**Kick-off: electric survey helicopter**

A firm that rents out survey equipment wants an unmanned single-rotor helicopter, battery-electric, for two-person crews over quarries, power lines and building sites. Its renters land hard, work in dust and do not repair things. We will build 120 a year.

What it has to do:

- Carry 5 kg of hired sensors besides its own stabilised day and thermal camera. That camera must see from 10° above the horizon to straight down.
- Stay in the 25 kg class: 24.9 kg at take-off, so 19.9 kg ready to fly without the hired sensors.
- Hover for 25 minutes with the full load, on no more than 2.8 kW. The supply is 44.4 V nominal, to suit the firm's chargers. The drive must hold 32 N m at the main rotor continuously.
- Take the firm's sensor plates from below. They have four holes for M4 screws, 110 mm apart across and 18 mm lengthwise.
- Keep the rotor disc under 2.6 m, for the firm's landing mats.
- Travel in a van rack 2.5 m long, 0.75 m wide and 0.75 m high. The main blades may come off for this.
- Remain controllable down to the ground if the motor or the main supply fails.
- Touch down at 1.5 m/s without lasting damage.
- Let the crew change batteries within two minutes, and open the machine for inspection, both without tools and without disturbing the rotor's settings.
- Work in dry, dusty air from 0 to 40 °C, with 300 flying hours between overhauls.

We are a small precision machine shop. We have no room or skills for fibre lay-up, so nothing may depend on laminating our own parts.

Please come back with a layout, the load cases behind it, and a plain statement of any target that you cannot meet.

# The design

**What 25 kg asks of the rotor**

At 24.9 kg the rotor lifts 244 N. With a 2.29 m disc (4.12 m²) the ideal hover power is 244^1.5 / √(2 × 1.225 × 4.12) = 1.2 kW. A 1.8 m disc would need 1.53 kW, and the power limit is tight. A 2.6 m disc would save another 12%, but would push the tail rotor 155 mm further back. I take 2.29 m, three blades and 850 rpm. The tail shaft stands 1,530 mm behind the mast, and the two discs clear each other by 130 mm.

I allow 26 N m at the rotor in hover: 26 × 89 rad/s = 2.3 kW. Gear, motor and controller losses bring that to about 2.8 kW.

**One geared motor, and a rotor that can run on without it**

A direct-drive motor would need about nine times the torque of a geared one, and would weigh several kilograms. Instead a 770 g outrunner of 220 rpm/V drives a 13-tooth pinion and a 120-tooth gear, 9.23:1. At 0.0434 N m/A and 95%, 32 N m takes 84 A and the 45 N m peak about 120 A. The controller is rated for 160 A. The tooth force at peak is 45 / 0.075 = 600 N. The pinion is 16MnCr5 and the gear 42CrMo4, both with hardened teeth, in a greased case. A bearing above the pinion supports the motor shaft.

A 66 N m roller clutch sits in the gear's hub. The tail belt's drive pulley is bolted to the mast, beyond the clutch, so the tail keeps turning in autorotation. A separate tail motor would be lighter to connect, but would stop with the supply.

**Mast and head**

At 10° of cyclic I estimate 112 N m of bending, reversed every turn. The mast is 20 mm hardened 420 stainless. The plain shank sees 112,000 / 782 = 143 MPa. The highest nominal bending stress is at the end of its 14.5 mm bore, where 101 N m gives 178 MPa. Its bearings, 173 mm apart, carry 0.65 kN each from this moment, and the gear adds up to 0.6 kN on the lower one.

Each blade pulls about 4.15 kN (0.524 kg m × 89²). The needle thrust bearing in each grip is rated 18 kN static. The 8 mm blade bolt is loaded most in bending: 2,075 N × 6.5 mm over 50 mm³ is 270 MPa, which its 12.9 steel takes, as it yields near 1,080 MPa. A rigid root would bend with every gust, so each spindle flaps ±6° about a 6 mm pin, against a TPU sleeve. That pin is loaded harder than the bolt: 2,075 N × 6.3 mm over 21 mm³ is about 620 MPa, and the cyclic load, reversed every turn, comes on top. The fatigue of pin, spindle and mast has to be worked out before release, and may ask for a thicker pin.

Without lay-up, each blade is two routed halves of phenolic laminate. A 7075 tang between them carries the pull to the bolt. Its two faces give some 6,000 mm², so the glue sees 0.7 MPa. A stainless nose bar moves the outer blade's mass forward, against flutter.

**Control forces**

Three servos tilt and lift the swashplate. I estimate each blade's inertia about its pitch axis at 6 × 10⁻⁴ kg m². At 17° of pitch it resists with 1.3 N m, which over the 25 mm arm and 17 mm horn is 0.9 N m a servo. Air loads come on top and have to be measured. The servos are rated 1 N m and stall at 3.2, so the margin for long pulls is thin. A burnt-out servo drops the machine, so stronger ones must be sized by those loads.

The fourth servo works the tail pitch through a pushrod and bellcrank. At stall it gives 188 N at the rod and 165 N at the slider. The tail's need has to be measured.

**A boom that holds the tail still**

Hover torque asks 26 / 1.53 = 17 N of tail thrust. A 60 × 1 mm 6061 tube bends 1.9 mm under that beyond its rear clamp; a 40 × 1 mm tube would bend 6.5 mm. The belt runs inside with a quarter twist, 72 to 16 teeth, so the tail turns at 3,825 rpm. This avoids two bevel gearboxes.

**Frame, legs and skin**

Two 3 mm laminate side plates stand 144 mm apart; aluminium of that thickness would weigh about twice as much. Milled decks of 9 and 8 mm hold the mast bearings, the upper one in a turned tower, and stiffen the plates. Bent 5052 bulkheads and a roof close the battery bay, and a bent brace joins the decks.

The machine stands on two forward legs and the ventral fin. They hold the frame 145 mm up, so that the batteries can drop clear under it. The legs are 5 mm 7075 springs, bent to an inner radius of 35 mm: 2.5 / 37.5 = 6.7% stretch. A 10 mm radius would ask 20%, more than this temper takes.

The canopy is rotationally moulded PA6, 2 mm thick, since one simple mould gives a closed body. It is open behind the mast, where a fixed cowl fills the gap. With four wing screws out it comes off forward, past the untouched head.

**What each process asks**

Routed sheet needs rounded inner corners. Bent sheet needs reliefs beside its flanges. PA12 powder printing suits the fin, guides, grilles and turret shells at 120 a year without moulds; the hollow fin has a 14 mm hole to let powder out. Turned and milled aluminium holds the drive's bearings.

**Camera turret**

It hangs under the nose, clear of legs and payload. Pan and tilt each have the same direct drive, rated 0.1 N m. A 0.5 kg ball 10 mm out of balance would ask 0.05 N m. Pan is endless through a slip ring; a pin stops the tilt.

**Supply and leads**

Two bought 6-cell, 38 Ah packs in series hold 1.69 kWh. Power passes a 125 A fuse and a contactor. A backup pack keeps servos, autopilot and radio alive. Grommets, bushes and guides hold the leads where they pass the frame. The satellite lead has its own tube in the boom, away from the belt.

**Assembly and service**

The gear train goes on the lower deck first, then one side plate, the upper deck, the other side plate, brace and bulkheads, followed by trays, turret and boom. The endless belt is threaded before mast and tail shaft go in. The head goes on after the canopy. Once the nose tray is out, the motor unit slides out forward, between the brace's feet.

To change batteries, the crew pulls two plugs, feeds them back through the front bulkhead's window, holds the latch, pushes the tray 13 mm up its sloping slots and lowers it. Its weight seats it again.

**Check against the brief**

The model that follows lacks every change I ask for, and must not be released without them.

- Payload: the M4 threads match, at 110 × 18 mm. The side plates reach 4 mm lower and would stop plates wider than 144 mm, so four 5 mm spacers, bonded under the threads, carry these clear. The plates' screws pass through them. Lifting 5 kg is to be tested.
- Camera view: met ahead; 20° up to 110° down. To the sides the legs cross the picture, and to the rear the frame blocks it; the firm must say whether the view ahead is enough.
- Mass: missed. I estimate 22.9 kg ready to fly and 27.9 kg loaded, 3 kg over. Laminate, aluminium and steel gears cost this, and it takes the machine out of its class until it is removed. Bought carbon blades, thinner carbon plates and packs with lighter cells must do that. The packs must still hold 1.46 kWh, for 25 minutes at 2.8 kW with a fifth in reserve; what each change saves has to be worked out, and what lighter blades cost in autorotation.
- Hover power, 2.8 kW: probably missed. At 27.9 kg the ideal power rises by 19%, to 1.4 kW, and the draw to about 3.1 kW; to be tested. Without the 3 kg it returns to about 2.8 kW, right at the limit, so that has to be measured too.
- Hover time: 1.69 / 3.1 gives 33 minutes, or 26 with a fifth in reserve; to be tested.
- 32 N m at 44.4 V: within the ratings of motor (32 × 89 / 0.95 = 3.0 of 3.3 kW), controller (84 of 160 A) and clutch (32 of 66 N m). Holding it continuously under the canopy at 40 °C is to be tested.
- Disc: met, 2.29 m.
- Van rack: met with blades off, at 2.26 × 0.65 × 0.70 m. Folding stops at 101°, which leaves the machine about 0.9 m wide.
- Control after a failure: to be tested.
- Landing: the legs should take 45 J, against 31 J at 1.5 m/s. With the frame only 95 mm up they would take 42 J. At the same reach to the side their stress stays the same, and the sloping part, which stores about 20 J of that, is 17% longer: 42 + 0.17 × 20 = 45 J. But if the rotor no longer lifts, the weight of 274 N adds its own work, and uses up the spare 14 J once the legs give 50 mm. Their travel has to be worked out, and stiffer legs drawn if it is more. To be tested, with the printed fin as third foot.
- Inspection without tools: met. Most parts lie open under the canopy. The avionics cover has wing screws, since plain ones would need a tool; it draws out to the rear past the soft antenna, once the plug of that antenna's lead is undone by hand. A captive flap on top of the gear lid turns on one thumb screw, and from a quarter turn on it bares the teeth, which pass by as the rotor is turned backward by hand. It is narrow round that screw, since at its full width there it would still hide the tips of the teeth. The gear runs 2 mm under the lid, too close for a plug.
- Battery change: no tools. The tray needs about 120 mm of fall and the frame stands 145 mm up, which leaves 25 mm for fingers. At 95 mm the crew would first have to set the machine on blocks, and it could slip off onto a hand. The tray's rear tongue comes down only 6 mm ahead of the front payload threads, so a sensor or plate that reaches further forward blocks it. The firm must give us their outlines, and the threads may have to move back. Two minutes is to be tested.
- Heat and dust: missed for the servos' supply. Four servos stalled for long would overheat their converters. Larger ones must carry the stall current of the stronger servos, and have to be worked out once these are chosen. All else is to be tested.
- 300 hours: to be tested. The pinion's upper bearing lasts an estimated 360 hours, and is a service item.

Two more weak spots remain. A sideways frame mode is estimated at 42 to 46 Hz, close to the blades' 42.5 Hz, so the first machine needs a tap test. Bracing must move the mode clear before it flies. At full collective with 10° of cyclic, the swash driver's knee clears the hub by an estimated 0.5 mm. A touch would jam the controls, so its levers need a roomier layout.

design.py (build123d, millimetres) builds the pieces and their assembly, and ends with product, the parts list, where each made piece names the folder of its shop programs. Its other words: bodies: what moves as one, the first standing still; joins: how the copies of a body hold; joints: a tree, each at 0 in the pose drawn; stops: copies that meet at the end of a range; loops: pins that close a linkage; couples: gears, screws, belts and cables; cables: drawn only; order: each copy with the way it comes from, and how far; show: about six seconds of the product at work; yearly: how many are made in a year; spec: the ratings, loads, sizes and flows of such a product; drives: what moves each axis; tools: tool points with their payload; balances: it walks, flies, swims or balances. Part 1 of 6:

FILE: design.py
"""Unmanned electric helicopter of the 25 kg class. The mast is the z axis, the nose points to -y, the left side is +x."""

import math
from bisect import bisect
from functools import cache
from itertools import accumulate

from build123d import *


X, Y, Z = Vector(1, 0, 0), Vector(0, 1, 0), Vector(0, 0, 1)
SIDES = (-1, 1)  # right, left
CLEAR = {3: 3.4, 4: 4.5, 5: 5.5, 6: 6.6}  # clearance holes
PITCH = {3: 0.5, 4: 0.7, 5: 0.8, 6: 1.0, 8: 1.25}  # coarse threads
LEAD = 0.4  # lead-in chamfer
PRESS, BOND = 0.01, 0.04  # on the diameter: interference of a bearing in its seat, half of it on a shaft; play for retaining compound
BOND_LINE = 0.1  # epoxy between flat faces
CUP_PRESS = 0.03  # the same for a drawn cup in aluminium
DOWEL = (4, 10)
RELIEF, RELIEF_RAMP = (0.6, 0.3, 2.5), 15  # DIN 509 E at a ground shoulder: radius, depth, width; its run-in, in degrees

# ---- Frame. Side views are (y, z) or (y, z, corner radius).
INNER, SHEET = 72, 3  # half the room between the side plates; all laminate sheet
OUTER = INNER + SHEET
PLATE_OUTLINE = [(-238, 95, 2), (105, 95, 2), (105, 113, 2), (91, 119, 4), (100, 160, 20), (126, 213, 8), (298, 213, 6), (298, 300, 30), (323, 366, 10), (323, 408, 14),
                 (216, 410, 10), (194, 461, 8), (-62, 461, 30), (-250, 420, 40), (-330, 386, 12), (-330, 292, 10), (-238, 274, 12)]
PLATE_WINDOWS = [[(38, 206, 6), (-60, 206, 6), (-104, 116, 6), (3, 116, 6)], [(-72, 206, 4), (-128, 206, 6), (-128, 132, 4), (-110, 128, 4)],
                 [(94, 204, 5), (72, 204, 5), (38, 122, 5), (60, 122, 5)], [(-186, 188, 4), (-202, 188, 4), (-226, 108, 4), (-209, 108, 4)],
                 [(98, 303, 5), (270, 303, 8), (282, 346, 8), (98, 338, 5)],
                 [(-48, 356, 5), (48, 356, 5), (48, 374, 5), (110, 402, 8), (110, 438, 10), (-48, 438, 10)],  # the main gear passes here
                 [(-70, 368, 8), (-70, 438, 8), (-240, 402, 8), (-280, 368, 4), (-280, 345, 8), (-150, 345, 8)]]
RAIL_Y, RAIL_Z, RAIL_T, RAIL_SLOTS, RAIL_SLOT = (-60, 298), (214, 238), 2, (-14, 148), (36, 4)
RAIL_TAB = (240, 196)  # the guard over the radio case: its front and lower edge
BEAM, BEAM_HOLES, END_TAP = 10, (55, 30), 12  # square bar; x of its tray and radio threads; depth of all threads in the frame's ends
BATTERY_BEAMS = [(-190, 108), (20, 108)]
PAYLOAD_BEAMS = [(81, 104), (99, 104)]
PAYLOAD_SPACER = (4.5, 9, 5)  # under each of their threads, so that wide sensor plates clear the side plates
RAIL_BEAMS = [(-45, 223), (180, 223), (285, 223)]
NOSE_BEAMS = [(-319, 304), (-170, 304)]  # the first lies close behind the turret, and holds the tray by four screws
BATTERY_FLOOR, REAR_FLOOR, NOSE_FLOOR = (beams[0][1] + BEAM / 2 for beams in (BATTERY_BEAMS, RAIL_BEAMS, NOSE_BEAMS))  # the trays' undersides
BATTERY, BATTERY_Y, BATTERY_PAD, STRAP_Y, STRAP = (68, 276, 93), -97, (126, 185, 5), (-152, -18), (25, 1)
TRAY_T, TRAY_BEND, TRAY_WALL, TRAY_TONGUE = 1.5, 2, 30, 20  # the battery tray: height of its end walls, width of the tongues between them
# Four shouldered pins hang it in hooked slots of the side plates. The slots fall toward their closed ends, more steeply than friction holds, so that the battery's weight seats it.
TRAY_SLIDE, TRAY_SLOPE, TRAY_PIN, TRAY_PLAY = 13, 20, (5, 4), 0.5
# The plunger has no rest position: a ramp on the tray's tab pushes it aside, and it springs into the tab's hole.
LATCH_AT, LATCH_PIN, LATCH_STROKE, LATCH_SCREWS, LATCH_SINK = (-112, 102.5), 5, 5, 11, 6.8  # on the left
LATCH_TAB, LATCH_RAMP = (6, 8, 18), (35, 9, 4)  # the tab's reach before and behind the hole, and its depth; the ramp's angle, its length, and its gap to the floor
# Two bulkheads and a roof of bent sheet close the battery bay into a box, which hangs from the lower deck: it sways 0.4 mm a g, at 23 Hz.
WEB_T, WEB_BEND, WEB_FLANGE, WEB_BAR, WEB_RIM = 1, 1, 15, 12, 10  # sheet, inner radius, flanges; width of the diagonals and of the rim round them
FRONT_WEB, REAR_WEB, WEB_FOOT = -239, 56, 120  # their front faces; the front one's lower edge
WEB_SCREWS = [(-231, 126), (-231, 205), (64, 250), (64, 337)]  # through the side plates; their tips stay inside the clinch nuts, clear of the packs
ROOF_SCREWS, DECK_SCREWS, WEB_LUGS = (55, 236.5), (35, 64.5), (23, 45)  # x, z into the rear bulkhead; x, y into the lower deck; the feet, from and to
LEAD_WINDOW, WEB_WINDOW, WEB_GROMMET_AT = (52, 184, 220), (30, 252, 332), (48, 288)  # half width, from, to; x, z
ROOF_EYE = (26, 42)  # a hole under the mast for its screw plug and the key, and the ring round it
GUIDE, GUIDE_PEGS = (40, 6, 111, 133), (12, 127, 5)  # the blocks that hold the tray's tongues: width, thickness, from, to; their pegs: x, z, diameter
WEB_GROMMET, STOP_GROMMET, CLINCH = (20, 16, WEB_T, 22.5), (6, 3, 2, 9), 4.2  # hole, bore, panel, flange; the hole for a clinch nut M3
PLUG_AT, PLUG, PLUG_SCREWS = (-262, 289), (13, 26, 18), 8  # the packs' sockets, in the open gap behind the turret
REAR_TRAY_Y, NOSE_TRAY_Y, TRAY_HALF = (104, 296), (-384, -150), 70

LEG_T, LEG_BEND, LEG_K = 5, 35, 0.5  # the inner radius is 7 thicknesses, which stretches the outer fibre by 6.7%
LEG_PATH = [(OUTER, 288), (OUTER, 203), (132, 193), (279, -50), (324, -50)]  # the underside from the front, (x, z); the ground lies at z = -50, so that the battery tray drops clear
LEG_EDGES = [((-196, -138), (-234, -138)), ((-234, -138), (-244, -188)), ((-244, -188), (-359, -323)), ((-359, -323), (-359, -323))]  # front and rear edge at both ends of each flat
LEG_BOLTS, LEG_POST_D = [(-184, 247), (-150, 247), (-167, 276)], 10

# ---- Main drive
# At 10 degrees of cyclic the head bends the mast with 112 N m, reversed every turn: 143 MPa in its plain shank, and 0.7 kN on each of its two bearings.
MAST_D, HUB_Z = 20, 630
LOWER_Z, LOWER_T, LOWER_Y, LOWER_SCREWS, LOWER_DOWELS = 348, 9, (-107, 135), (-100, -62, 70), (-81, 84)
UPPER_Z, UPPER_T, UPPER_Y, UPPER_SCREWS, UPPER_DOWELS = 448, 8, (-54, 104), (-47, 30, 94), (-34, 62)
LOWER_TOP, UPPER_TOP = LOWER_Z + LOWER_T, UPPER_Z + UPPER_T
# A brace of bent sheet joins the decks' front edges, and takes the top bearing's side load down to the lower deck. The motor unit slides out between its feet
BRACE_T, BRACE_BEND, BRACE_FLANGE, BRACE_HOLE = 1.5, 2, 12, 4.8  # sheet, inner radius, flanges; coarse holes for M4, since two bends lie between them
BRACE_FEET, BRACE_SCREWS, BRACE_TAP = (24, 55), (29, 49), 7  # x of its four feet, from and to; x of their screws; depth of the threads in the decks
BRACE_ARCH, BRACE_WAIST, BRACE_FORK, BRACE_LAND = 37, (34, 64), 24, 6  # along its slope: the arch over the pinion's housing; the waist, half width and place; the notch at the top; the straight ends
MAST_BEARING = (MAST_D, 32, 7)  # 6804
# Hardened steel gears in a case packed with grease: at 45 N m they see 100 MPa at the root and 810 MPa on the flank.
MODULE, GEAR_TEETH, PINION_TEETH, SHIFT, BACKLASH = 1.25, 120, 13, 0.3, 0.08
GEAR_RATIO, MOTOR_Y = GEAR_TEETH / PINION_TEETH, -MODULE * (GEAR_TEETH + PINION_TEETH) / 2
GEAR_Z, GEAR_W, GEAR_WEB, GEAR_BORE, GEAR_RECESS = 362, 14, 2.5, 43, 138
GEAR_BOLTS, GEAR_HOLES, GEAR_HOLE = 26, 49, 35  # radius of the six screws; radius and size of the six lightening holes
PAN_R, PAN_WALL, PAN_TOP, LID_T, PAN_SCREWS = 77.4, 1.2, 378, 1, [(side * x, y) for x, y in ((48, 69), (50, -67)) for side in SIDES]
GEAR_EYE = (41.6, -55.7, 14)  # a hole in the lid over the teeth: x, y, diameter
GEAR_FLAP = [(-6.5, -5.7, 6), (24, -11, 9), (24, 11, 9), (-6.5, 5.7, 6)], 1.5  # it shuts that hole and turns on the left front screw: corners from there, thickness. Its narrow end leaves the hole open
CLUTCH, CLUTCH_Z, SLEEVE_TOP = (25, 32, 30), 358.5, 415  # HFL 2530, 66 N m, on a hardened sleeve
MOTOR_D, MOTOR_L, MOTOR_SHAFT, MOTOR_SHAFT_L, MOTOR_BOLTS, MOTOR_PILOT = 63, 62, 8, 42, 15, 22  # four M4 on a 30 mm circle
MOUNT, MOUNT_SCREWS, MESH_TRAVEL = (43, 21, 5), (36, 15), 1  # the motor plate: half sizes and thickness; its slots set the mesh
MOTOR_Z = LOWER_Z - MOUNT[2]
PINION_TOP, PINION_W, PINION_HUB, PINION_L = 377, 16, 13.6, 24
PINION_BEARING, HOUSING_HALF, HOUSING_Y, HOUSING_WALL, HOUSING_TOP = (8, 16, 5), 23, (-17, 3), 8, 384  # 688, over the pinion
HOUSING_BOLT, HOUSING_DOWEL = -11.5, -2  # from the motor's axis
TOWER_D, TOWER_WALL, TOWER_TOP, TOWER_FLANGE, TOWER_BOLTS = 37, 2, 528, (52, 5), 22
MAST_TOP, MAST_STEP, PULLEY_BOLT_Z, MAST_FLATS = 644, 542, 408, (14, 8)  # where the bearings' seat ends; the pulley's cross bolt; the flats that drive the hub: across and long
MAST_BORE, MAST_PLUG, MAST_WASHER = (14.5, 160), (16, 1.5, 12), (17, 24, 1.5)  # it is bored from its foot, for a screw plug DIN 908 and a support washer DIN 988
CROSS_BOLT, CROSS_FLAT = (5, 30), 15.5  # a fitted shoulder screw in a reamed hole; the flats that it clamps

# ---- Tail drive: belt HTD 5M, 9 wide
BOOM_Z, TAIL_Y = 396, 1530
BELT_PITCH, BELT_W, BELT_T, BELT_LINE = 5, 9, 1.8, 0.57
DRIVE_TEETH, TAIL_TEETH, PULLEY_W = 72, 16, 11
GROOVE = (1.6, 2.2, 6, 0.5)  # HTD 5M: radius of its floor, depth, lean of its flanks in degrees, radius of the teeth's tips
DRIVE_R, TAIL_PULLEY_R = (round(n * BELT_PITCH / (2 * math.pi) - BELT_LINE, 2) for n in (DRIVE_TEETH, TAIL_TEETH))
PULLEY_HOLES, PULLEY_HOLE = 34, 22
IDLER_R, IDLER_W, IDLER_Y = 11, 13, 95
IDLER_X, IDLER_POST = TAIL_PULLEY_R + BELT_T + IDLER_R, UPPER_Z - BOOM_Z - IDLER_W / 2
IDLER_SLOT = (77, 97)  # sliding both idlers forward takes up 7 mm of belt
MAGNET, MAGNET_R, PICKUP, PICKUP_ANGLE, PICKUP_GAP = (6, 2), 36, (8, 70), 65, 2  # in the pulley, so that it reads the rotor in autorotation too

# ---- Servos (standard size, holes 49.5 x 10), links and swashplate
SERVO_CASE, SERVO_EARS, SERVO_AXIS, SERVO_UP, SERVO_DOWN = (40.4, 20), (54.5, 2.5), 10.1, 10, 26.7
SERVO_MID = SERVO_AXIS - SERVO_CASE[0] / 2
SERVO_HOLES = [(SERVO_MID + a * 49.5 / 2, b * 5) for a in SIDES for b in SIDES]
SERVO_WINDOW = (41.4, 21, 1.6)
HORN, HORN_TOP, HORN_T = 17, 17.5, 4
BALL_D, BALL_HALF, LINK_L = 6.5, 4.5, 15  # ball link: ball, half its length over the collars, centre to the shank's end
SERVO_BALL = HORN_TOP + BALL_HALF  # from the ears to the ball's centre
SERVO_ANGLES, SERVO_Z, BRACKET_T, BRACKET_W, BRACKET_FEET = (90, 210, 330), 498, 6, 31, 10
SWASH_Z, SWASH_R, SWASH_LOW, SWASH_HIGH = 570, 42, -4, 8  # centre; radius of the servo balls; heights of servo and pitch balls
SWASH_BEARING, SWASH_JOINT, SWASH_BALL = (40, 52, 7), (MAST_D, 35, 12), (29, 16)  # 6808; spherical bearing GE20, and its ball: diameter, width
SERVO_U = SWASH_R - HORN
PIVOT_D, PIVOT_L, LEVER_T, LEVER_R, LINK_T = 4, 4.2, 4, 4, 6  # shoulder screws, the levers that turn on them, and a lever's tapped end
KNUCKLE, KNUCKLE_R, LEVER_DIP = (5, 10), 4.5, 4  # the long pivots of swash driver and stay; the lever dips under a spindle bolt

# ---- Head. In a blade's frame x runs outward and +y to the trailing edge.
BLADE_ANGLES, ROTOR_R, BLADE_BOLT, HOVER_PITCH = (90, 210, 330), 1145, 115, 5
HUB_ARM, HUB_ARM_D, HUB_BODY, HUB_H, HUB_ROOT, HUB_EDGE = 56, 28, 20, 30, 18, 5  # reach and diameter of an arm; the square body: reach, size, radius between the arms, rounding
HUB_AF, HUB_BOSS, HUB_WASHER = 33, 33, (8.4, 23, 4)  # the boss across flats and its depth under the centre; the disc on top, DIN 6340 M8, whose screw is set with thread locker
HUB_LUG, HUB_SLIT, HUB_PINCH = 18, (4, 17), (-13.7, -27.5)  # the boss clamps the mast: reach of its lugs, width and depth of the slit, y and z of the screw
# Each spindle flaps about a pin in the hub, against a damper of 600 N m a radian. At 10 degrees of cyclic a blade flaps 5.4 degrees and asks 49 N m, reversed every turn:
# 245 MPa in its spindle, 1.9 kN on each needle bearing, 20 MPa in the laminate of its neck and 78 MPa in its tang
FLAP_R, FLAP_RANGE, FLAP_PIN, FLAP_BUSH, PIN_HEAD, PIN_SEAT = 26, 6, (6, 25), (6, 8, 6), (10, 1.5), 11
DAMPER, DAMPER_SEAT, DAMPER_FROM = (12.5, 24, 16), 23.92, 37
SPINDLE_D, SPINDLE_FROM = 12.7, 18.5
GRIP_FROM, GRIP_TO, GRIP_D, GRIP_FLAT, GRIP_SLOT, ROOT_T = 58, 130, 28, 12, 97, 14
ROOT_BEARING, GRIP_BEARING, GRIP_THRUST = (12.7, 17.46, 11.1), (10, 14, 12), (12.7, 23.8, 3.6)  # SCE87, HK1012, NTA-815 between two TRA-815
GRIP_THREAD, NUT_FLANGE, NUT_FLATS, GRIP_SHOULDER = (25, 1), 2.5, 26, 69.5  # the bearings go in from the root, behind a nut, and the fork stays solid
SPINDLE_COLLAR, GRIP_STEP, GRIP_FLOOR, GREASE_SCREW = (23, 3), 77, 95, 81
BLADE_PIN, CHEEK, FORK_PLAY = (8, 25), 13, 0.1  # the blade bolt's plain shoulder; half the fork over its flats; the play that the bolt takes up
ARM_SCREWS, ARM_T, ARM_PAD, PITCH_BALL = (84, 93), 8, (80, 7.5), (26, -25)  # the pad: where it begins, and its thickness
PITCH_TOP = (Rot(-HOVER_PITCH, 0, 0) * Pos(*PITCH_BALL)).position  # that ball, with the blade at its pitch
PITCH_R, PITCH_ANGLE = math.hypot(PITCH_TOP.X, PITCH_TOP.Y), math.degrees(math.atan2(PITCH_TOP.Y, PITCH_TOP.X))
DRIVER_ANGLE, DRIVER_Z, DRIVER_ARM, DRIVER_BALL = -30, 601.5, 39, 29  # the plane of the swash driver; its pivot's height; reach of knee and ball
DRIVER_V = HUB_AF / 2 + PIVOT_L + LINK_T / 2
DRIVER_LINK = math.hypot(DRIVER_ARM - DRIVER_BALL, DRIVER_Z - SWASH_Z - SWASH_HIGH) - LINK_L
STAY_Y, STAY_Z = SWASH_R + 2 * BALL_HALF + DRIVER_ARM, SWASH_Z + SWASH_LOW - DRIVER_LINK - LINK_L  # the same two levers keep the fixed ring from turning
STAY_T, STAY_FEET = 8, 9
# Blade sections: radius, leading edge, trailing edge, half thickness, and how far the section is a plain slab (1) or an aerofoil (0)
BLADE_ROWS = [(100, -9, 9, 7, 1), (107, -15, 15, 7, 1), (140, -15, 15, 7, 1), (165, -16, 24, 6.6, 0.5), (182, -17, 42, 6, 0.15), (204, -18, 73, 5.4, 0), (1075, -18, 73, 5.4, 0),
              (1102, -16, 73, 5.2, 0), (1120, -10, 73, 4.7, 0), (1134, 0, 73, 4, 0), (1141, 13, 73, 3.2, 0), (ROTOR_R, 33, 73, 2.2, 0)]
BLADE_CELLS, BLADE_BAYS = [(-2, 24, 3.3), (24, 14, 2.6), (40, 11, 1.6)], (225, 1055, 4, 6)  # hollow core: from y, width, depth; from, to, bays, rib
NOSE_BAR, NOSE_BAR_AT = (450, 6), (825, -9)  # it brings the outer blade's mass centre to a third of the chord, against flutter
TANG, TANG_T = [(102.5, -7.5, 3), (108, -12, 5), (140, -12, 20), (200, -6, 20), (270, -2, 3), (270, 8, 3), (200, 12, 20), (108, 12, 5), (102.5, 7.5, 3)], 6  # it carries the pull to the bolt
BUSH_D, NOSE_LAND, TAIL_LAND = 11, 1.1, 0.5

# ---- Boom, fin and stabiliser
BOOM_D, BOOM_WALL, BOOM_FROM = 60, 1, 128
CLAMP_Y, CLAMP_T, CLAMP_SCREWS = (138, 302), 12, (-24, -12)  # heights of the screws under the boom's axis
RING_Y, RING_T, ANTENNA_AT, ANTENNA_LEAN = 425, 10, (-20, -56), 11
RING_EARS = [[(0, 33), (30, 12), (23, 36, 2)], [(-33, 2), (-34, -28, 2), (-16, -28)]]  # for the blade holder: above on the left, below on the right
FIN_ROWS = [(-50, 790, 853, 9), (330, 562, 758, 27), (350, 546, 756, 31), (363, 530, 762, 39), (376, 505, 790, 50)]  # z, front, rear, thickness
FIN_WALL, FIN_DRAIN, FIN_PEGS, SPINE_PEGS, PEG_D = 1.6, 640, (570, 700), (570, 760), 8
SPINE_ROWS = [(490, 16, 428), (520, 21, 433), (556, 24, 438), (868, 24, 438)]  # y, half width, top
SPINE_EDGE = (422.5, 418, 414, 414)  # the height of its lower edge at each row: it ends on the boom in a land, not in a feather edge
SPINE_POCKETS = [(578, 752), (768, 788), (802, 826), (842, 865)]
STAB_Z, STAB_OUTLINE, STAB_SCREWS = 438, [(0, 784), (84, 789, 3), (84, 829, 3), (30, 868, 12)], (14, 795)
DOME_Y, DOME_D, DOME_H = 834, 62, 16
ROD_X, ROD_Z, ROD_D, ROD_WALL, TAIL_SERVO_Y = -11, -17, 5, 0.9, 116  # tail pushrod, from the boom's axis
ROD_GUIDES, GUIDE_L, CONDUIT, CONDUIT_Y, CONDUIT_Z = range(170, 1300, 215), 10, (4, 6), (130, 820), 23  # the guides also carry a tube for the satellite lead

# ---- Tail rotor, from the crossing of boom axis and tail shaft
CASE_FRONT, CASE_SPIGOT, CASE_END, CASE_FLAT, CASE_SCREW = -56, 24, 24, 25, -68
TAIL_SHAFT, TAIL_BEARING, TAIL_HUB_X, TAIL_SHAFT_X, TAIL_LEAN = 8, (8, 16, 5), -100, (29, -109), -8  # 688
TAIL_R, TAIL_BOLT, TAIL_ROOT_T = 255, 66, 5
TAIL_GRIP = (11, 75, 17, 56, 8)  # from, to, diameter, start of the slot, half the size over the flats
TAIL_GRIP_BEARING, TAIL_THRUST, TAIL_SHOULDER = (6, 13, 5), (6, 12, 4.5), 31  # 686, F6-12
TAIL_THREAD, TAIL_NUT, TAIL_FLOOR, TAIL_PIN = (14, 0.75), (9, 18.5, 15), 47, (4, 15)  # the nut behind the bearings: from, to, across flats; the blade bolt's shoulder
SHIM = 0.5  # chosen for 0.1 of end play
HUB_PIN, TAIL_HUB_BORE = (3, 16), TAIL_SHAFT + 0.03  # a spring pin grips hub and shaft alike, and retaining compound fills the bore
TAIL_SPINDLE = TAIL_SHOULDER + TAIL_THRUST[2] + SHIM + TAIL_GRIP_BEARING[2]
EAR, EAR_TOP, YOKE_X, YOKE_T, SLIDER_X = 14, 17, -55, 7, -40  # the pitch pins lie EAR from the blade's axis
CRANK_Y, CRANK_TOP, FORK_POST, FORK_SCREWS = -33, ROD_Z - BALL_HALF, (7, 19), (10, 16)  # the bellcrank is a fork that pushes the slider from both sides
TAIL_BLADE_ROWS = [(57, -5, 5, 5, 1), (61, -8, 8, 5, 1), (80, -8, 8, 5, 1), (92, -10, 16, 4.8, 0.4), (110, -12, 32, 4.5, 0), (TAIL_R, -11, 30, 3.4, 0)]

# ---- Canopy rows: y, half width, underside, top, fullness, height of the widest line. It is trimmed along CANOPY_EDGE.
CANOPY_ROWS = [(-471, 54, 286, 308, 3, 297), (-468, 63, 278, 318, 3, 296), (-452, 74, 262, 344, 3.4, 288), (-425, 82, 252, 386, 3.4, 282), (-390, 91, 245, 433, 3.4, 276), (-340, 104, 236, 476, 3.6, 268),
               (-275, 119, 226, 516, 4.1, 260), (-220, 129, 224, 537, 4.6, 260), (-140, 136, 240, 561, 5, 285), (-55, 135, 270, 574, 5, 320), (30, 127, 300, 572, 4.6, 350),
               (110, 113, 325, 557, 3.6, 376), (190, 93, 355, 526, 2.8, 402), (245, 72, 378, 488, 2.6, 415), (272, 56, 389, 462, 2.5, 419), (279, 42, 398, 446, 2.5, 420)]
CANOPY_EDGE = [(-490, 292), (-425, 277), (-234, 250), (-208, 292, 60), (-120, 336, 200), (-25, 359, 300), (105, 374, 200), (235, 431, 60), (300, 431)]
CANOPY_WALL, MAST_OPENING = 2, (104, 16)  # width of the opening round the swashplate, and how far it is drawn out to the rear
# Behind the mast the canopy is open as wide as that opening, and a cowl that stays on the frame fills the gap.
# Sprung 4 mm off its rear posts and lifted 15 mm, the canopy comes off forward with the head in place
COWL_Y, COWL_GAP, COWL_LUG, COWL_SCREWS = (40, 192), 0.5, 9, [(183, 420), (183, 436)]
CANOPY_POSTS = {"front": (-313, 368, 109.1, 14, 3), "rear": (180, 450, 93.7, -17, 7)}  # y, z, x of the outer skin, and the skin's yaw and lean there
POST_D, PAD_T = 14, 2
# Grilles: half width, top line (y, z) from rear to front, cells in a row, depth
REAR_GRILLE = (50, [(-56, 577), (-129, 567), (-187, 551), (-249, 530)], 5, 24)
FRONT_GRILLE = (33, [(-272, 522), (-310, 499), (-350, 471), (-398, 441)], 6, 32)
GRILLE_RIM, GRILLE_WALL, GRILLE_CORNER = 4, 1.6, 8

# ---- Camera turret
TURRET_Y, TURRET_Z, BALL_R, BALL_WALL, BALL_W, CAP_Y, WINDOW_D = -350, 207, 56, 2.5, 38, -27, 42
PAN_PILOT, SLIP_RING = 26, (12.4, 5)  # the pan drive's spigot in the nose tray; the slip ring's case and rotor
CHEEK_X, AXIS_L, AXIS_D, AXIS_BOLTS, FLANGE_BOLTS = BALL_W + 0.5, 36, 50, 22.5, 12.5  # pan and tilt share one drive
CHEEK_D = 79  # the yoke's cheeks end in a land of 1.2 mm, not in a knife edge
CHEEK_HUB, CHEEK_HOLLOW = 36, (54, 8)  # each is hollowed round its hub from the inside: diameter and depth
AXIS_BEARING, AXIS_SEATS, AXIS_STATOR = (17, 26, 5), (4, 12), (40, 20, 8)  # 6803 and its heights; the stator's diameter, height and length
YOKE_TOP = NOSE_FLOOR - AXIS_L - TURRET_Z
CAMERAS = {"Day camera": (0, 8.5, 19), "Thermal camera": (-8.5, -9.5, 16), "Rangefinder": (9, -9, 12)}  # x, z, diameter
CAMERA_Y, CAP_SCREWS = (-48, -27), 42
TILT_RANGE, TILT_STOP = (-20, 110), 32  # a pin of the yoke runs in an arc of this radius in the ball

# ---- Radio box, and the units on the trays (x, y, width, length, height)
RADIO_HALF, RADIO_Y, RADIO_Z, RADIO_WALL = 66, (168, 303), (111, 140, 218), 2
RADIO_RIBS, RIB_Y, RIB_Z, RIB_PITCH, RIB_W = 9, (204, 292), 144, 6, 2.5  # on each side of its case; an upright rib closes them in front
RADIO, RADIO_FEET, LID_WALL, LID_FLOOR = (90, 76, 40), (38, 31), 2, 1.5  # the radio is screwed into the metal lid on thermal paste: its 8 W warm that by 19 K in still air
LID_SEAT = 3.2  # the floor is this thick under the radio, which stiffens it and spreads the heat
NOSE_UNITS = {"Speed controller": (0, -240, 50, 90, 30), "Contactor": (49, -266, 36, 42, 46), "Main fuse": (49, -212, 26, 54, 20), "Turret controller": (-49, -240, 36, 50, 12)}
AUTOPILOT, BACKUP = (-46, 146, 44, 56, 24), (-40, 232, 34, 70, 18)
BOARD, BOARD_AT, BOARD_HOLES, STANDOFF = (70, 176, 1.6), (15, 204), [(side * 31, y) for side in SIDES for y in (-72, 0, 72)], 10
SOCKETS = {"servo 1": (-30, -60), "servo 2": (-30, -44), "servo 3": (-30, -28), "servo 4": (-30, -12), "autopilot": (-30, 22), "backup": (-29, 58),
           "battery": (29, -59), "coil": (30, 50), "stop": (30, 61), "turret": (30, 14), "radio": (30, 34)}  # on the board
COVER_Y, COVER_TOP, COVER_WALL, COVER_SCREWS = (112, 298), 297, 1.4, [(130, 289), (280, 289)]  # the roof over board, autopilot and backup pack
LEAD_CLIPS, LEAD_D, LEAD_HEIGHT = [(49, -179.5), (-18, -179.5)], 6, 11  # they grip the battery leads
LOOM_GUIDE, LOOM_AT = (26, 26, 8), (-80, 303.5)  # they keep the looms off the motor's bell
CABLE_HOLE, CABLE_WAY, LEAD_HOLE, LEAD_R = 12, (54, 100), 5, 17  # the ways through the lower deck; those to the turret's motors and encoders


# ---------------------------------------------------------------- helpers

def polar(r, angle, z=0):
    return Vector(r * math.cos(math.radians(angle)), r * math.sin(math.radians(angle)), z)


def facing(at, way, x=None):
    """A place whose z axis points along way."""
    return Location(Plane(Vector(at), x_dir=x, z_dir=Vector(way)))


def outline(points, plane=Plane.XY):
    """A face through corners (u, v) or (u, v, radius)."""
    face = Face(Wire.make_polygon([p[:2] for p in points]))
    for u, v, r in (p for p in points if len(p) == 3):
        face = face.fillet_2d(r, [face.vertices().sort_by_distance((u, v, 0))[0]])
    return plane * face


def mirrored(half):
    """A symmetric outline from its +u half."""
    return [*half, *((-p[0], *p[1:]) for p in reversed(half) if p[0])]


def chamfered(points):
    """A turned profile (r, z): a third number breaks that corner."""
    out = []
    for before, p, after in zip(points[-1:] + points, points, points[1:] + points[:1]):
        for q in (before, after) if len(p) == 3 else (None,):
            share = p[2] / math.dist(p[:2], q[:2]) if q else 0
            out.append(tuple(a + (b - a) * share for a, b in zip(p[:2], q or p)))
    return out


def relieved(profile, r, z, way):
    """The profile with a relief in its inside corner (r, z), from which the shank runs along way."""
    radius, depth, width = RELIEF
    groove = [(r, z + way * width), (r - depth, z + way * (width - depth / math.tan(math.radians(RELIEF_RAMP)))), (r - depth, z, radius)]
    k = profile.index((r, z))
    return [*profile[:k], *groove[::-way], *profile[k + 1:]]


def turned(profile):
    return revolve(outline(profile, Plane.XZ), Axis.Z)


def sleeve(bore, d, length, edge=LEAD):
    return chamfered([(bore / 2, 0, edge), (d / 2, 0, edge), (d / 2, length, edge), (bore / 2, length, edge)])


def rod(at, way, d, length, mode=Mode.ADD):
    with Locations(facing(at, way)):
        Cylinder(d / 2, length, align=(Align.CENTER, Align.CENTER, Align.MIN), mode=mode)


def hole(at, way, d, depth):
    rod(at, way, d, depth, Mode.SUBTRACT)


def block(xs, ys, zs, mode=Mode.ADD):
    with Locations(tuple(sum(v) / 2 for v in (xs, ys, zs))):
        Box(*(abs(b - a) for a, b in (xs, ys, zs)), mode=mode)


def slot(first, last, width, height):
    """The room of an upright slot between two centres."""
    first, last = Vector(first), Vector(last)
    with BuildSketch(Plane((first + last) / 2, last - first, Z)) as face:
        SlotCenterToCenter((last - first).length, width)
    return Solid.extrude(face.sketch.face(), Z * height)


def gear_face(teeth, shift):
    """Involute teeth at 20 degrees, the first on +x."""
    pitch, angle = MODULE * teeth / 2, math.radians(20)
    base, root, tip = pitch * math.cos(angle), pitch + MODULE * (shift - 1.25), pitch + MODULE * (shift + 1)
    involute = lambda a: math.tan(a) - a
    thick = MODULE * (math.pi / 2 + 2 * shift * math.tan(angle)) - BACKLASH
    half = lambda r: math.degrees(thick / (2 * pitch) + involute(angle) - involute(math.acos(min(base / r, 1))))
    radii, edges = (root, (max(root, base) + tip) / 2, tip), []
    for k in range(teeth):
        rise, fall = ([polar(r, 360 * k / teeth + s * half(r)) for r in radii] for s in SIDES)
        edges += [Edge.make_three_point_arc(*rise), Edge.make_line(rise[2], fall[2]), Edge.make_three_point_arc(*fall[::-1]),
                  Edge.make_line(fall[0], polar(root, 360 * (k + 1) / teeth - half(root)))]
    return Face(Wire(edges))


def pulley_face(r, teeth):
    """HTD 5M grooves in a circle, the first on +x."""
    floor, depth, lean, tip = GROOVE
    foot = polar(floor, 90 + lean)
    flare = outline([(p.X, side * p.Y) for side in SIDES for p in (foot, foot + polar(depth, lean))[::-side]])
    with BuildSketch() as face:
        Circle(r)
        with PolarLocations(r - depth + floor, teeth):
            Circle(floor, mode=Mode.SUBTRACT)
            add(flare, mode=Mode.SUBTRACT)
        fillet([v for v in face.vertices() if math.hypot(v.X, v.Y) > r - 0.001], tip)
    return face.sketch.face()


def aerofoil(share):
    """Half thickness of a NACA four-digit section, 0 to 1."""
    return 10 * (0.2969 * math.sqrt(share) - 0.126 * share - 0.3516 * share**2 + 0.2843 * share**3 - 0.1036 * share**4)


def blade_crown(r, lead, trail, high, slab):
    """The curved side of a blade section."""
    shares = [k * (k + 1) / 110 for k in range(11)]
    land = lambda s: NOSE_LAND + (TAIL_LAND - NOSE_LAND) * s
    points = [Vector(r, lead + (trail - lead) * s, slab * high + (1 - slab) * (land(s) + (high - land(0.3)) * aerofoil(s))) for s in shares]
    return Edge.make_spline(points, parameters=list(range(11)))


def blade_body(rows):
    wires = []
    for row in rows:
        crown = blade_crown(*row)
        a, b = crown @ 0, crown @ 1
        corners = [b, Vector(b.X, b.Y, 0), Vector(a.X, a.Y, 0), a]
        wires.append(Wire([crown, *(Edge.make_line(p, q) for p, q in zip(corners, corners[1:]))]))
    return Solid.make_loft(wires, ruled=True)


def section(x, half, z0, z1, n, mid):
    """The outline across X at x: 2 x half wide at height mid, z0 to z1 high. n: 2 an ellipse, 6 nearly square; the underside has 3."""
    edges = []
    for high, power in ((z1 - mid, n), (z0 - mid, 3)):
        turns = [k * math.pi / 400 for k in range(401)]
        rise = [abs(math.sin(t)) ** (2 / power) if 0 < k < 400 else 0 for k, t in enumerate(turns)]
        fine = [Vector(x, half * math.copysign(abs(math.cos(t)) ** (2 / power), math.cos(t)), mid + high * r) for t, r in zip(turns, rise)]
        run = [0, *accumulate((b - a).length for a, b in zip(fine, fine[1:]))]
        spots = [(bisect(run, s := run[-1] * k / 16) - 1, s) for k in range(1, 16)]
        points = [fine[0], *(fine[i] + (fine[i + 1] - fine[i]) * ((s - run[i]) / (run[i + 1] - run[i])) for i, s in spots), fine[-1]]
        ways = [Vector(0, 0, way * high).normalized() * (run[-1] / 16) for way in (1, -1)]
        edges.append(Edge.make_spline(points, ways, parameters=list(range(17)), scale=False))
    return Wire(edges)


def even(rows, count):
    """Rows at even steps, on curves that pass through the given ones and never overshoot them."""
    steps = [math.hypot(b[0] - a[0], max(abs(v - u) for u, v in zip(a[1:4], b[1:4]))) for a, b in zip(rows, rows[1:])]
    rates = [[(v - u) / h for u, v in zip(a, b)] for a, b, h in zip(rows, rows[1:], steps)]
    slopes = [rates[0], *([2 * p * q / (p + q) if p * q > 0 else 0 for p, q in zip(a, b)] for a, b in zip(rates, rates[1:])), rates[-1]]
    out = []
    for i in range(count):
        s, k = i * sum(steps) / (count - 1), 0
        while k < len(steps) - 1 and s > steps[k]:
            s, k = s - steps[k], k + 1
        t, h = s / steps[k], steps[k]
        out.append([(1 + 2 * t) * (1 - t) ** 2 * a + t * (1 - t) ** 2 * h * p + t * t * (3 - 2 * t) * b + t * t * (t - 1) * h * q for a, b, p, q in zip(rows[k], rows[k + 1], slopes[k], slopes[k + 1])])
    return out


@cache
def canopy_body(wall=0):
    """The closed canopy, or with wall the room inside it."""
    rows = even(CANOPY_ROWS, 44)
    if wall:
        fine, ends = even(CANOPY_ROWS, 2000), (rows[0][0], rows[-1][0])
        for row in rows:
            row[0] += wall * (1 - 2 * (row[0] - ends[0]) / (ends[1] - ends[0]))
            near = [(f, math.sqrt(wall**2 - (f[0] - row[0]) ** 2)) for f in fine if abs(f[0] - row[0]) < wall]
            row[1:4] = min(f[1] - w for f, w in near), max(f[2] + w for f, w in near), min(f[3] - w for f, w in near)
    return Solid.make_loft([Plane((0, 0, 0), Y, Z) * section(*row) for row in rows])


# ---------------------------------------------------------------- canopy, boom and fin

def grille_plan(grille, inset=0):
    half, line = grille[:2]
    rear, front, r = line[0][0] - inset, line[-1][0] + inset, GRILLE_CORNER + GRILLE_RIM - inset
    return outline([(half - inset, rear, r), (inset - half, rear, r), (inset - half, front, r), (half - inset, front, r)])


def post_end(which, side):
    """Where a canopy screw meets the outer skin; z points out of it."""
    y, z, x, yaw, lean = CANOPY_POSTS[which]
    way = polar(math.cos(math.radians(lean)), -yaw, math.sin(math.radians(lean)))
    return facing((side * x, y, z), (side * way.X, way.Y, way.Z))


def canopy_trim(end=CANOPY_EDGE[-1][0]):
    """The scrap under the rim, and all that lies behind end."""
    front, rear = CANOPY_EDGE[0][0], CANOPY_EDGE[-1][0]
    with BuildSketch(Plane.YZ) as scrap:
        add(outline([*CANOPY_EDGE, (rear, 200), (front, 200)]))
        add(outline([(end, 200), (rear + 20, 200), (rear + 20, HUB_Z), (end, HUB_Z)]))
    return scrap.sketch.face()


def mast_opening(reach=MAST_OPENING[1]):
    return Pos(0, reach / 2) * SlotCenterToCenter(reach, MAST_OPENING[0], rotation=90, mode=Mode.PRIVATE).face()


@cache
def make_canopy():
    openings, scrap = [grille_plan(REAR_GRILLE, GRILLE_RIM), grille_plan(FRONT_GRILLE, GRILLE_RIM), mast_opening(CANOPY_EDGE[-1][0])], canopy_trim(COWL_Y[1])
    with BuildPart() as canopy:
        add(canopy_body())
        add(canopy_body(CANOPY_WALL), mode=Mode.SUBTRACT)
        extrude(scrap, 200, both=True, mode=Mode.SUBTRACT)
        for face in openings:
            extrude(Pos(0, 0, BOOM_Z) * face, 250, dir=Z, mode=Mode.SUBTRACT)
        for place in (post_end(which, side) for which in CANOPY_POSTS for side in SIDES):
            hole((place * Pos(0, 0, 5)).position, -Plane(place).z_dir, CLEAR[4], 10)
    return canopy.part


@cache
def make_rear_cowl():
    half, rear, foot = MAST_OPENING[0] / 2 - COWL_GAP, COWL_Y[1] + COWL_GAP, COWL_SCREWS[0][1] - 6
    plan, scrap, opening = outline(mirrored([(half, COWL_Y[0]), (half, rear), (150, rear), (150, CANOPY_EDGE[-1][0])])), canopy_trim(), mast_opening()
    with BuildPart() as cowl:
        add(canopy_body())
        add(canopy_body(CANOPY_WALL), mode=Mode.SUBTRACT)
        extrude(Pos(0, 0, BOOM_Z) * plan, 250, dir=Z, mode=Mode.INTERSECT)
        extrude(scrap, 200, both=True, mode=Mode.SUBTRACT)
        extrude(Pos(0, 0, BOOM_Z) * opening, 250, dir=Z, mode=Mode.SUBTRACT)
        for side in SIDES:
            across = sorted((side * (INNER - COWL_LUG), side * (INNER - 0.2)))
            add(canopy_body(CANOPY_WALL / 2) & Solid.make_box(COWL_LUG - 0.2, 4, 150, Plane((across[0], rear + 1, foot))))
            block(across, (COWL_SCREWS[0][0] - 6, rear + 3), (foot, COWL_SCREWS[1][1] + 5))
            for y, z in COWL_SCREWS:
                hole((side * INNER, y, z), -side * X, 2.3, COWL_LUG + 1)
    return cowl.part


def grille(sizes):
    half, line, cells, depth = sizes
    rear, front, inset = line[0][0], line[-1][0], GRILLE_RIM + 0.4
    top = Edge.make_spline([(-half - 1, y, z) for y, z in line])
    low = Pos(0, 0, -depth) * top
    band = Face(Wire([top, Edge.make_line(top @ 1, low @ 1), low, Edge.make_line(low @ 0, top @ 0)]))
    with BuildPart() as frame:
        extrude(Pos(0, 0, BOOM_Z) * grille_plan(sizes, 0.1), 250, dir=Z)
        add(Solid.extrude(band, X * (2 * half + 2)), mode=Mode.INTERSECT)
        add(Pos(0, 0, 0.15) * canopy_body(), mode=Mode.SUBTRACT)  # the rim is bonded on the skin
        add(Solid.extrude(Pos(0, 0, BOOM_Z) * grille_plan(sizes, inset), Z * 250) & Solid.extrude(Pos(0, 0, -0.2) * band, X * (2 * half + 2)))
        extrude(Pos(0, 0, BOOM_Z) * grille_plan(sizes, inset + GRILLE_WALL), 250, dir=Z, mode=Mode.SUBTRACT)
        slats = [Solid.make_box(2 * (half - inset) - 1, GRILLE_WALL, 250, Plane((inset - half + 0.5, rear + (front - rear) * k / cells - GRILLE_WALL / 2, BOOM_Z))) for k in range(1, cells)]
        spine = Solid.make_box(GRILLE_WALL, rear - front - 2 * inset - 1, 250, Plane((-GRILLE_WALL / 2, front + inset + 0.5, BOOM_Z)))
        add(spine.fuse(*slats) & Solid.extrude(Pos(0, 0, -4) * band, X * (2 * half + 2)) & Solid.extrude(Pos(0, 0, 1) * band, X * (2 * half + 2)))
    return frame.part


@cache
def make_rear_grille():
    return grille(REAR_GRILLE)


@cache
def make_front_grille():
    return grille(FRONT_GRILLE)


def post_seat(which):
    """The slanted end of a left canopy post, from its foot on the side plate."""
    seat = post_end(which, 1) * Pos(0, 0, -CANOPY_WALL - PAD_T)
    return Vector(OUTER, seat.position.Y, seat.position.Z), Plane(seat).z_dir, seat.position.X - OUTER


def canopy_post(which):
    foot, way, length = post_seat(which)
    with BuildPart() as post:
        rod((0, 0, 0), X, POST_D, length + POST_D / 2)
        split(bisect_by=Plane(X * length, z_dir=way), keep=Keep.BOTTOM)
        hole(X * length, -way, 5, 6.5)  # threaded insert
        hole((0, 0, 0), X, 2.3, min(length - 7.5, 10))
    return post.part


@cache
def make_front_post():
    return canopy_post("front")


@cache
def make_rear_post():
    return canopy_post("rear")


def fin_section(z, front, rear, thick, wall=0):
    shares = [(k / 10) ** 2 for k in range(11)]
    front, rear, tail = front + wall * 2, rear - wall * 9, 1.2
    side = [(tail * s + (thick / 2 - wall - tail * 0.3) * aerofoil(s), front + (rear - front) * s) for s in shares]
    skin = Edge.make_spline([*((-x, y, z) for x, y in side[:0:-1]), *((x, y, z) for x, y in side)], parameters=list(range(21)))
    return Wire([skin, Edge.make_line(skin @ 1, skin @ 0)])


@cache
def make_fin():
    low = tuple(a + (b - a) * 0.08 for a, b in zip(*FIN_ROWS[:2]))
    high = (FIN_ROWS[3][0] - 1, *FIN_ROWS[2][1:])
    with BuildPart() as fin:
        add(Solid.make_loft([fin_section(*row) for row in FIN_ROWS], ruled=True))
        hole((0, BOOM_FROM, BOOM_Z), Y, BOOM_D + 0.3, TAIL_Y)
        add(Solid.make_loft([fin_section(*row, FIN_WALL) for row in (low, FIN_ROWS[1], high)], ruled=True), mode=Mode.SUBTRACT)
        hole((0, FIN_DRAIN, BOOM_Z), -Z, 14, BOOM_Z - high[0] + 4)  # lets the powder out
        for y in FIN_PEGS:
            rod((0, y, BOOM_Z - BOOM_D / 2 - 2), Z, PEG_D - 0.4, 2 + BOOM_WALL)
    return fin.part


@cache
def make_spine():
    foot = BOOM_Z + 14
    sections = [outline([(-w - 2, foot), (w + 2, foot), (w - 1, top, 7), (1 - w, top, 7)], Plane.XZ.offset(-y)).outer_wire() for y, w, top in SPINE_ROWS]
    edge = [(y, z) for (y, w, top), z in zip(SPINE_ROWS, SPINE_EDGE)]
    with BuildPart() as spine:
        add(Solid.make_loft(sections, ruled=True))
        hole((0, BOOM_FROM, BOOM_Z), Y, BOOM_D + 0.3, TAIL_Y)
        extrude(outline([*edge, (edge[-1][0], BOOM_Z), (edge[0][0], BOOM_Z)], Plane.YZ), BOOM_D / 2, both=True, mode=Mode.SUBTRACT)
        for ends in SPINE_POCKETS:
            block((-19, 19), ends, (BOOM_Z, STAB_Z - 2), Mode.SUBTRACT)
        for y in SPINE_PEGS:
            rod((0, y, BOOM_Z + BOOM_D / 2 + 1), -Z, PEG_D - 0.4, 1 + BOOM_WALL)
        hole((0, DOME_Y, STAB_Z), -Z, PEG_D, 20)
        for side in SIDES:
            hole((side * STAB_SCREWS[0], STAB_SCREWS[1], STAB_Z), -Z, 2.3, 9)
    return spine.part


@cache
def make_stabiliser():
    with BuildPart() as plate:
        extrude(outline(mirrored(STAB_OUTLINE)), SHEET, dir=Z)
        hole((0, DOME_Y, 0), Z, PEG_D, SHEET)
        for side in SIDES:
            hole((side * STAB_SCREWS[0], STAB_SCREWS[1], 0), Z, CLEAR[3], SHEET)
    return plate.part


BOOM_L = TAIL_Y + CASE_FRONT - BOOM_FROM
CASE_SCREW_WAYS = [polar(1, angle) for angle in (90, 210, 330)]  # in boom and tail case +y is down
BOOM_HOLES = [*((y - BOOM_FROM, Y, PEG_D) for y in FIN_PEGS), *((y - BOOM_FROM, -Y, PEG_D) for y in (*SPINE_PEGS, DOME_Y)),
              *((TAIL_Y + CASE_SCREW - BOOM_FROM, way, CLEAR[3]) for way in CASE_SCREW_WAYS),
              *((y - BOOM_FROM, X, 3.1) for y in ROD_GUIDES), (CLAMP_Y[1] - BOOM_FROM, Y, 4.1)]

@cache
def make_boom():
    with BuildPart() as boom:
        rod((0, 0, 0), Z, BOOM_D, BOOM_L)
        hole((0, 0, 0), Z, BOOM_D - 2 * BOOM_WALL, BOOM_L)
        for along, way, d in BOOM_HOLES:
            hole(Z * along, way, d, BOOM_D)
    return boom.part


CLAMP_LUG, CLAMP_SLIT, CLAMP_FOOT, CLAMP_WINDOW = (9, 47), 3, -35, (34, 55, -25, -11)  # half width and height of the pinch lugs
CLAMP_OUTLINE = mirrored([(18, CLAMP_FOOT, 10), (30, -30, 10), (INNER, -30), (INNER, -6), (35, -6, 5), (35, 14.5, 30), (CLAMP_LUG[0], 38, 5), (*CLAMP_LUG, 2)])


@cache
def make_boom_clamp():
    with BuildPart() as clamp:
        extrude(outline(CLAMP_OUTLINE), CLAMP_T, dir=Z)
        hole((0, 0, 0), Z, BOOM_D, CLAMP_T)
        for side in SIDES:
            extrude(window((side * CLAMP_WINDOW[0], side * CLAMP_WINDOW[1]), CLAMP_WINDOW[2:], 4.5), CLAMP_T, dir=Z, mode=Mode.SUBTRACT)
        block((-CLAMP_SLIT / 2, CLAMP_SLIT / 2), (0, CLAMP_LUG[1]), (0, CLAMP_T), Mode.SUBTRACT)
        hole((0, CLAMP_LUG[1] - 5.5, CLAMP_T / 2), -X, CLEAR[4], CLAMP_LUG[0])
        hole((0, CLAMP_LUG[1] - 5.5, CLAMP_T / 2), X, 4, CLAMP_LUG[0])
        hole((0, 0, CLAMP_T / 2), -Y, 4, BOOM_D)  # a screw's tip clocks the boom
        for side in SIDES:
            for height in CLAMP_SCREWS:
                hole((side * INNER, height, CLAMP_T / 2), -side * X, 4, END_TAP)
    return clamp.part


@cache
def make_boom_ring():
    way = polar(1, -90 - ANTENNA_LEAN)
    with BuildPart() as ring:
        rod((0, 0, 0), Z, BOOM_D + 7, RING_T)
        block((-7, 7), (-46, -BOOM_D / 2), (0, RING_T))
        block((-7, -2), (ANTENNA_AT[1] - 1, -44), (0, RING_T))
        with Locations(Pos(*ANTENNA_AT, RING_T / 2) * Rot(0, 0, -ANTENNA_LEAN)):
            with Locations((4, 3, 0)):
                Box(24, 6, RING_T)
        for corners in RING_EARS:
            extrude(outline(corners), RING_T, dir=Z)
        hole((0, 0, 0), Z, BOOM_D, RING_T)
        block((-1, 1), (-47, 0), (0, RING_T), Mode.SUBTRACT)
        hole((-8, -41, RING_T / 2), X, CLEAR[3], 16)
        hole((*ANTENNA_AT, RING_T / 2), -way, 6.7, 6.5)
    return ring.part


@cache
def make_rod_guide():
    outer = BOOM_D / 2 - BOOM_WALL - 0.2
    with BuildPart() as guide:
        turned(sleeve(2 * outer - 3.2, 2 * outer, GUIDE_L))
        rod((ROD_X, -ROD_Z, 0), Z, ROD_D + 5, 4)
        rod((ROD_X * 1.2, -ROD_Z * 1.2, 0), Z, ROD_D + 3.6, 4)
        hole((ROD_X, -ROD_Z, 0), Z, ROD_D + 2.6, GUIDE_L)
        rod((0, -CONDUIT_Z, 0), Z, CONDUIT[1] + 3.6, 4)
        hole((0, -CONDUIT_Z, 0), Z, CONDUIT[1] + 0.3, GUIDE_L)
        rod((outer - 1, 0, GUIDE_L / 2), -X, 7, 5)
        hole((outer, 0, GUIDE_L / 2), -X, 2.3, 7)
    return guide.part



FRAME_HOLES = [*PAYLOAD_BEAMS, *RAIL_BEAMS, *NOSE_BEAMS, *((y, LOWER_Z + LOWER_T / 2) for y in LOWER_SCREWS), *((y, UPPER_Z + UPPER_T / 2) for y in UPPER_SCREWS),
               *((y, BOOM_Z + height) for y in CLAMP_Y for height in CLAMP_SCREWS)]
DECK_DOWELS = [*((y, LOWER_Z + LOWER_T / 2) for y in LOWER_DOWELS), *((y, UPPER_Z + UPPER_T / 2) for y in UPPER_DOWELS)]
LATCH_HOLES, PLUG_HOLES = ([(y + side * half, z) for side in SIDES] for (y, z), half in ((LATCH_AT, LATCH_SCREWS), (PLUG_AT, PLUG_SCREWS)))
PINCH_Z = BOOM_Z + CLAMP_LUG[1] - 5.5


TRAY_WAY = Vector(0, *tuple(polar(1, TRAY_SLOPE))[:2])  # out of its seat


def tray_hook(y, z):
    """A slot that takes a pin of the battery tray in from below, and lets it down forward into its seat."""
    r, edge, way, up = TRAY_PIN[0] / 2 + 0.1, PLATE_OUTLINE[0][1], polar(1, TRAY_SLOPE), polar(1, TRAY_SLOPE + 90)
    entry = y + TRAY_SLIDE * way.X
    back, front = entry + r, entry - r
    wall = lambda u, side: z + ((u - y) * way.Y + side * r) / way.X
    high, low = (Vector(y, z) - way * r + up * side * r for side in (1, -1))
    return outline([(high.X, high.Y, r - 0.1), (back, wall(back, 1), r - 0.05), (back, edge + 6), (back + 5, edge - 1), (front - 5, edge - 1), (front, edge + 6), (front, wall(front, -1), 1), (low.X, low.Y, r - 0.1)])


@cache
def make_side_plate():
    small = [*(tuple(post_seat(which)[0])[1:] for which in CANOPY_POSTS), *COWL_SCREWS, *LATCH_HOLES, *PLUG_HOLES, *WEB_SCREWS]
    with BuildPart() as plate:
        extrude(outline(PLATE_OUTLINE), SHEET, dir=Z)
        for face in (*map(outline, PLATE_WINDOWS), *(tray_hook(y, z) for y, z in BATTERY_BEAMS)):
            extrude(face, SHEET, dir=Z, mode=Mode.SUBTRACT)
        for places, d in ((FRAME_HOLES + COVER_SCREWS, CLEAR[4]), ([*LEG_BOLTS, LATCH_AT], CLEAR[5]), (small, CLEAR[3]), (DECK_DOWELS, DOWEL[0] + 0.05), ([(CLAMP_Y[0], PINCH_Z)], 9)):  # the last: for a driver
            for y, z in places:
                hole((y, z, 0), Z, d, SHEET)
        with Locations(*(facing((y, z, 0), -Z) for y, z in LATCH_HOLES)):
            CounterSinkHole(CLEAR[3] / 2, LATCH_SINK / 2, SHEET, 90)
    return plate.part


def bracing(half, first, last):
    """The four windows that leave a cross of diagonals in a bay of a bulkhead."""
    a, b, middle = half, (last - first) / 2, (first + last) / 2
    du, dv = (WEB_BAR / 2 * math.hypot(a, b) / v for v in (b, a))
    return [[(u, middle + v, 4) for u, v in corners] for s in SIDES for corners in ([(s * du, 0), (s * a, dv - b), (s * a, b - dv)], [(0, s * dv), (a - du, s * b), (du - a, s * b)])]


WEB_OUT = WEB_BEND + WEB_T  # the outer radius
WEB_HALF, ROOF_BEAM, FOOT_BEAM = INNER - WEB_OUT, RAIL_BEAMS[0], PAYLOAD_BEAMS[0]
FOOT_Z, FOOT_END = FOOT_BEAM[1] + BEAM / 2, FOOT_BEAM[0] + BEAM / 2
FRONT_FLANGE, REAR_FLANGE = (WEB_FOOT, REAR_FLOOR - 6), (WEB_SCREWS[2][1] - 7, WEB_SCREWS[3][1] + 7)  # the side flanges, from and to
ROOF_WINDOWS = [*bracing(WEB_HALF - WEB_RIM, FRONT_WEB + WEB_RIM, ROOF_BEAM[0] - 8), *bracing(WEB_HALF - WEB_RIM, ROOF_BEAM[0] + 8, REAR_WEB - WEB_RIM)]
rounded_window = lambda half, low, high: mirrored([(half, low, 8), (half, high, 8)])
FRONT_WINDOWS, REAR_WINDOWS = [rounded_window(*LEAD_WINDOW)], [rounded_window(*WEB_WINDOW), *bracing(WEB_HALF - WEB_RIM, GUIDE[3] + 3, REAR_FLOOR)]
both_sides = lambda x, v: [(side * x, v) for side in SIDES]
FRONT_WEB_HOLES = [(both_sides(*GUIDE_PEGS[:2]), GUIDE_PEGS[2] + 0.2)]
REAR_WEB_HOLES = [*FRONT_WEB_HOLES, (both_sides(*ROOF_SCREWS), CLEAR[3]), (both_sides(*WEB_GROMMET_AT), WEB_GROMMET[0])]


def finish_web(y, flange, screws, windows, holes):
    """Adds a bulkhead's side flanges, and cuts the openings of its web."""
    half = [(INNER, y, WEB_OUT), (INNER, y + WEB_FLANGE), (INNER - WEB_T, y + WEB_FLANGE), (INNER - WEB_T, y + WEB_T, WEB_BEND)]
    extrude(outline([*half, *((-p[0], *p[1:]) for p in half[::-1])], Plane.XY.offset(flange[0])), flange[1] - flange[0], dir=Z)
    for corners in windows:
        extrude(outline(corners, Plane.XZ.offset(-y)), WEB_T, dir=Y, mode=Mode.SUBTRACT)
    for places, d in holes:
        for x, z in places:
            hole((x, y, z), Y, d, WEB_T)
    for at in screws:
        hole((-INNER, *at), X, CLINCH, 2 * INNER)


@cache
def make_front_bulkhead():  # with the roof of the battery bay
    front, rear, t, roof, top = FRONT_WEB, REAR_WEB, WEB_T, REAR_FLOOR, REAR_FLOOR + WEB_FLANGE
    side_view = [(front, WEB_FOOT), (front + t, WEB_FOOT), (front + t, roof, WEB_BEND), (rear, roof, WEB_OUT), (rear, top), (rear - t, top), (rear - t, roof + t, WEB_BEND), (front, roof + t, WEB_OUT)]
    with BuildPart() as bulkhead:
        extrude(outline(side_view, Plane.YZ), WEB_HALF, both=True)
        finish_web(front, FRONT_FLANGE, WEB_SCREWS[:2], FRONT_WINDOWS, FRONT_WEB_HOLES)
        for corners in ROOF_WINDOWS:
            extrude(outline(corners, Plane.XY.offset(roof)), t, dir=Z, mode=Mode.SUBTRACT)
        rod((0, 0, roof), Z, ROOF_EYE[1], t)
        hole((0, 0, roof), Z, ROOF_EYE[0], t)
        for x, y in tray_screws([ROOF_BEAM]):
            hole((x, y, roof), Z, CLEAR[4], t)
        for x, z in both_sides(*ROOF_SCREWS):
            hole((x, rear, z), -Y, CLINCH, t)
    return bulkhead.part
